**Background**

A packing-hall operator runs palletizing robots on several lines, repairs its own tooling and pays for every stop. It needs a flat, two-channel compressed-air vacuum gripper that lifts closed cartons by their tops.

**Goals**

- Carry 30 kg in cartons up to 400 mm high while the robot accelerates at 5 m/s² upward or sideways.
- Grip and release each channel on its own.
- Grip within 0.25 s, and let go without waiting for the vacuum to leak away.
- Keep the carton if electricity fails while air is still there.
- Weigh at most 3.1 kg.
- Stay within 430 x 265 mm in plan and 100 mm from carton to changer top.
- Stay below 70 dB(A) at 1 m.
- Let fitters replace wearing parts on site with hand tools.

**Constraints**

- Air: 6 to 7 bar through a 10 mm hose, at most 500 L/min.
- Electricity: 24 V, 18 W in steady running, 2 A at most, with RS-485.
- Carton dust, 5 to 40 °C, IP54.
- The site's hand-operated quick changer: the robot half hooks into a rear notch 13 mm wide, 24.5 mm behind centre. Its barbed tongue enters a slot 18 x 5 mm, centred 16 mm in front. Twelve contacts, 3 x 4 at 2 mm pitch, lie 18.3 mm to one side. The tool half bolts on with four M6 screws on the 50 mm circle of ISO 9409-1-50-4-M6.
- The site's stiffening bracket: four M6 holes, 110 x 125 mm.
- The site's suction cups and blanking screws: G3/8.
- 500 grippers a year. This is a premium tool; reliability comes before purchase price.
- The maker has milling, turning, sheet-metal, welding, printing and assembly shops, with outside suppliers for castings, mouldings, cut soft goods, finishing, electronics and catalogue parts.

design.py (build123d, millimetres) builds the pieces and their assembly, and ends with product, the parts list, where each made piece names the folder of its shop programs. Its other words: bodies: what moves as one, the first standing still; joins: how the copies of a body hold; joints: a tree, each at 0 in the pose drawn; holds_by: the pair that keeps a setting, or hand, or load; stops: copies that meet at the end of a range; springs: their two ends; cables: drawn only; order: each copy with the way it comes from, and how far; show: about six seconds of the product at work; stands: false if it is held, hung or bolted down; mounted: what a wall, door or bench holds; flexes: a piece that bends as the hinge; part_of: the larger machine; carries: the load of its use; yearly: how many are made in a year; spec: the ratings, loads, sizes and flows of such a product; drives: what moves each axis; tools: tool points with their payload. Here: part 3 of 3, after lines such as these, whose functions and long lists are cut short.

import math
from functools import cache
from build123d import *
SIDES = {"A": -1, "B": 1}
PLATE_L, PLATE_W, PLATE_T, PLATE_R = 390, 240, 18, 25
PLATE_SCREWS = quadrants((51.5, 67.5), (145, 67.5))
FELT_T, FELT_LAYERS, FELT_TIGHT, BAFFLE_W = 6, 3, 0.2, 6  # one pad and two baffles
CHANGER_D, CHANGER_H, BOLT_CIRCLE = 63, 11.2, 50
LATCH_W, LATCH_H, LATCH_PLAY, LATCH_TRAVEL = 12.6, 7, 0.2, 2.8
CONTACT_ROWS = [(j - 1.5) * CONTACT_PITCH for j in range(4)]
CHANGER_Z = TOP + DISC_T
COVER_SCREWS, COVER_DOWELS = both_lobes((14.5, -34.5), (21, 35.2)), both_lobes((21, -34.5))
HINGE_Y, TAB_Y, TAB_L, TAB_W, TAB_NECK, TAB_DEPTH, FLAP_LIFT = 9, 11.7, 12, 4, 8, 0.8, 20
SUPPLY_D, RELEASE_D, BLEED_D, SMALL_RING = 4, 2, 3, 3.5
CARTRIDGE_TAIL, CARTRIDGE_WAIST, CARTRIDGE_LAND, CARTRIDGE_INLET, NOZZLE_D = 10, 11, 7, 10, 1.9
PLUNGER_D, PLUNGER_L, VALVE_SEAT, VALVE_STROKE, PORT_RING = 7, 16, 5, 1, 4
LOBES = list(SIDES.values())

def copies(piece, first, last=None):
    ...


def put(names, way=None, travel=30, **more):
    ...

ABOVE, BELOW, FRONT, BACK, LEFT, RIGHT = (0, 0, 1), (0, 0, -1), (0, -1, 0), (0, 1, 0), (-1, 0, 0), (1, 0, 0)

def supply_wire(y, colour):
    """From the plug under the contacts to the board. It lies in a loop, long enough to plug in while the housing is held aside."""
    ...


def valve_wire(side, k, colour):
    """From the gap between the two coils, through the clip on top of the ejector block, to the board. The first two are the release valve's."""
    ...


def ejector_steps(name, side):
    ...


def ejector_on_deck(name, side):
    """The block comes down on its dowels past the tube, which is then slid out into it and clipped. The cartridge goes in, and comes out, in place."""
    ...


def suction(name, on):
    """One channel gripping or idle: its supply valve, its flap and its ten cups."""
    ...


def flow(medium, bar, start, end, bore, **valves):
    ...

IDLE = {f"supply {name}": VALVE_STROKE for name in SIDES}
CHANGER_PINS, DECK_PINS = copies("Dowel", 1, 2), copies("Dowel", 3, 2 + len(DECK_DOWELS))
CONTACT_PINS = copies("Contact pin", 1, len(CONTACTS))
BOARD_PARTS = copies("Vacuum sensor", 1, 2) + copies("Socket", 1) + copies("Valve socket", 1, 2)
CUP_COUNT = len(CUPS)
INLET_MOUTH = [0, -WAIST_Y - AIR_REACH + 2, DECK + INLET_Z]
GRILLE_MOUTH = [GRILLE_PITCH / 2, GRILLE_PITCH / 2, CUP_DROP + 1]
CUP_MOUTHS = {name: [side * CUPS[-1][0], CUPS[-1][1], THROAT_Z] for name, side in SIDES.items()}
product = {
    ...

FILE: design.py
    # 24 V, 2 A at most (0.88 A with all four coils on), from the robot over two rows of contact pins and the contact board: red and black wires to J1, then fuse F1.
    # 5 V, 35 mA, from regulator U1: controller U2, transceiver U3 and the vacuum sensors U4 and U5 on the board.
    # RS-485, over the other two rows of pins: white and green wires to J1 and U3, whose driver R11 keeps off in a reset.
    # Supply valves (0.29 A to pull in, 0.07 A while they stay shut) and release valves (0.13 A): low-side drivers Q1 to Q4; a wire pair for each, from J2 (A) and J3 (B), whose contacts bear 1 A.
    # The stop button is the robot's and cuts all four coils. Without 24 V, or in a reset, the supply valves open and the release valves shut:
    # both ejectors run on and keep the carton for as long as there is air. If the air fails, the flaps keep an airtight load.
    "cables": [
        *[supply_wire(y, colour) for y, colour in zip(CONTACT_ROWS, ("red", "black", "white", "green"))],
        *[valve_wire(side, k, colour) for side in LOBES for k, colour in enumerate(("yellow", "red", "blue", "red"))],
    ],

    "order": [
        {"group": "contacts", "steps": [put(["Contact board-1"]), put(["Contact header-1", *CONTACT_PINS], ABOVE, 12), put(["Socket-2"], BELOW, 12), put(["Plug-2"], BELOW, 12)]},
        {"group": "sprung latch", "steps": [put(["Latch-1"]), put(copies("Latch spring", 1, 2), BACK, 15)]},
        {"group": "changer", "steps": [
            put(["Changer body-1"]),
            put(["Contact carrier-1"], BELOW, 15),
            put(["@sprung latch"], BELOW, 15),
            put(CHANGER_PINS, BELOW, 15),
            put(["Changer disc-1"], BELOW, 15),
            put(["@contacts"], BELOW, 15),
        ]},
        {"group": "head", "steps": [
            put(["Housing-1"]),
            put(["Contact gasket-1"], ABOVE, 15),
            put(["@changer"], ABOVE),
            put(copies("Changer screw", 1, 4), ABOVE),
            put(["Inlet collar-1"], path=[[0, 5, 0], [0, 0, -30]]),
            put(["Housing gasket-1"], BELOW, 10),
        ]},
        *[step for name, side in SIDES.items() for step in ejector_steps(name, side)],
        {"group": "inlet", "steps": [put(["Inlet block-1"]), put(["Cover cord-1"], BELOW, 10), *[put([f"@tube {name}"], (side, 0, 0)) for name, side in SIDES.items()]]},
        {"group": "board", "steps": [put(["Control board-1"]), put(BOARD_PARTS, ABOVE, 15)]},
        {"group": "air fitting", "steps": [put(["Air fitting-1", "Release ring-1"]), put(["Air fitting ring-1"], BACK, 15)]},
        *[
            {"group": f"fitting {n}", "steps": [put([f"Cup fitting-{n}"]), put([f"Cup fitting ring-{n}", f"Dust filter-{n}"], ABOVE, 15)]}
            for n in range(1, CUP_COUNT + 1)
        ],
        put(["Suction plate-1"]),
        put(copies("Plate dowel", 1, 2) + DECK_PINS, ABOVE),
        put(["Top sheet-1"], ABOVE),  # bonded, and cured under a vacuum bag before anything else goes on
        *[put([baffle], ABOVE) for baffle in copies("Silencer baffle", 1, FELT_LAYERS - 1)],
        put(["Vent-1", "Silencer pad-1"], ABOVE),
        put(["@inlet"], ABOVE),
        put(copies("Cover screw", 1, len(COVER_SCREWS)), ABOVE),
        *[step for name, side in SIDES.items() for step in ejector_on_deck(name, side)],
        put(copies("Standoff", 1, 4), ABOVE),
        put(["@board"], ABOVE),
        put(copies("Board screw", 1, 4), ABOVE),
        put(copies("Sensor tube", 1, 2), path=[[0, 7, 0], [0, 0, 25]]),
        put(["Plug-1", *copies("Valve plug", 1, 2)], ABOVE),  # the supply lead's plug goes in while the housing is held above the plate
        put(["@head"], ABOVE, 40),
        put(copies("Plate screw", 1, len(PLATE_SCREWS)), BELOW, 35),
        put(["Inlet filter-1"], FRONT, 60),
        put(["Inlet ring-1"], FRONT, 50),
        put(["@air fitting"], FRONT, 45),
        *[put([f"@fitting {n}"], BELOW, 20) for n in range(1, CUP_COUNT + 1)],
        put(copies("Cup", 1, CUP_COUNT), BELOW, 20),
    ],
    "show": [
        {"move": IDLE, "seconds": 0.5},
        {"move": suction("A", 1), "seconds": 0.8},
        {"move": suction("B", 1), "seconds": 0.8},
        {"move": {**IDLE, "flap A": 0, "flap B": 0}, "seconds": 0.5},
        {"move": {"release A": VALVE_STROKE, "release B": VALVE_STROKE, **suction("A", 0), **suction("B", 0)}, "seconds": 0.7},
        {"move": {"release A": 0, "release B": 0, **suction("A", 1), **suction("B", 1)}, "seconds": 0.8},
        {"move": {"release A": VALVE_STROKE, "release B": VALVE_STROKE, **suction("A", 0), **suction("B", 0)}, "seconds": 0.7},
        {"move": {"release A": 0, "release B": 0, "latch": LATCH_TRAVEL}, "seconds": 0.6},
        {"move": {"latch": 0, "supply A": 0, "supply B": 0}, "seconds": 0.6},
    ],
    "spec": {
        "size": [PLATE_L, PLATE_W, CHANGER_Z + CHANGER_H],
        "grams": 3100,
        "volts": 24,
        "watts": 18,
        "ip": 54,
        "mates": [["Suction plate-1", "G3/8"], ["Inlet block-1", "G1/4"], ["Housing-1", "M6"], ["Changer body-1", "PCD 50"]],
        "loads": [{"in": block, "bar": 7} for block in ("Inlet block-1", "Ejector block A-1", "Ejector block B-1")],
        "flows": [
            *[flow("air", 7, INLET_MOUTH, GRILLE_MOUTH, NOZZLE_D - 0.1, open={**IDLE, f"supply {name}": 0}, shut=IDLE) for name in SIDES],
            *[flow("air", 7, INLET_MOUTH, CUP_MOUTHS[name], RELEASE_D - 0.2, open={**IDLE, f"release {name}": VALVE_STROKE}, shut={**IDLE, f"release {name}": 0}) for name in SIDES],
            *[flow("air", 0.6, CUP_MOUTHS[name], GRILLE_MOUTH, 2, open={**IDLE, f"flap {name}": FLAP_LIFT}, shut={**IDLE, f"flap {name}": 0}) for name in SIDES],
        ],
    },
}
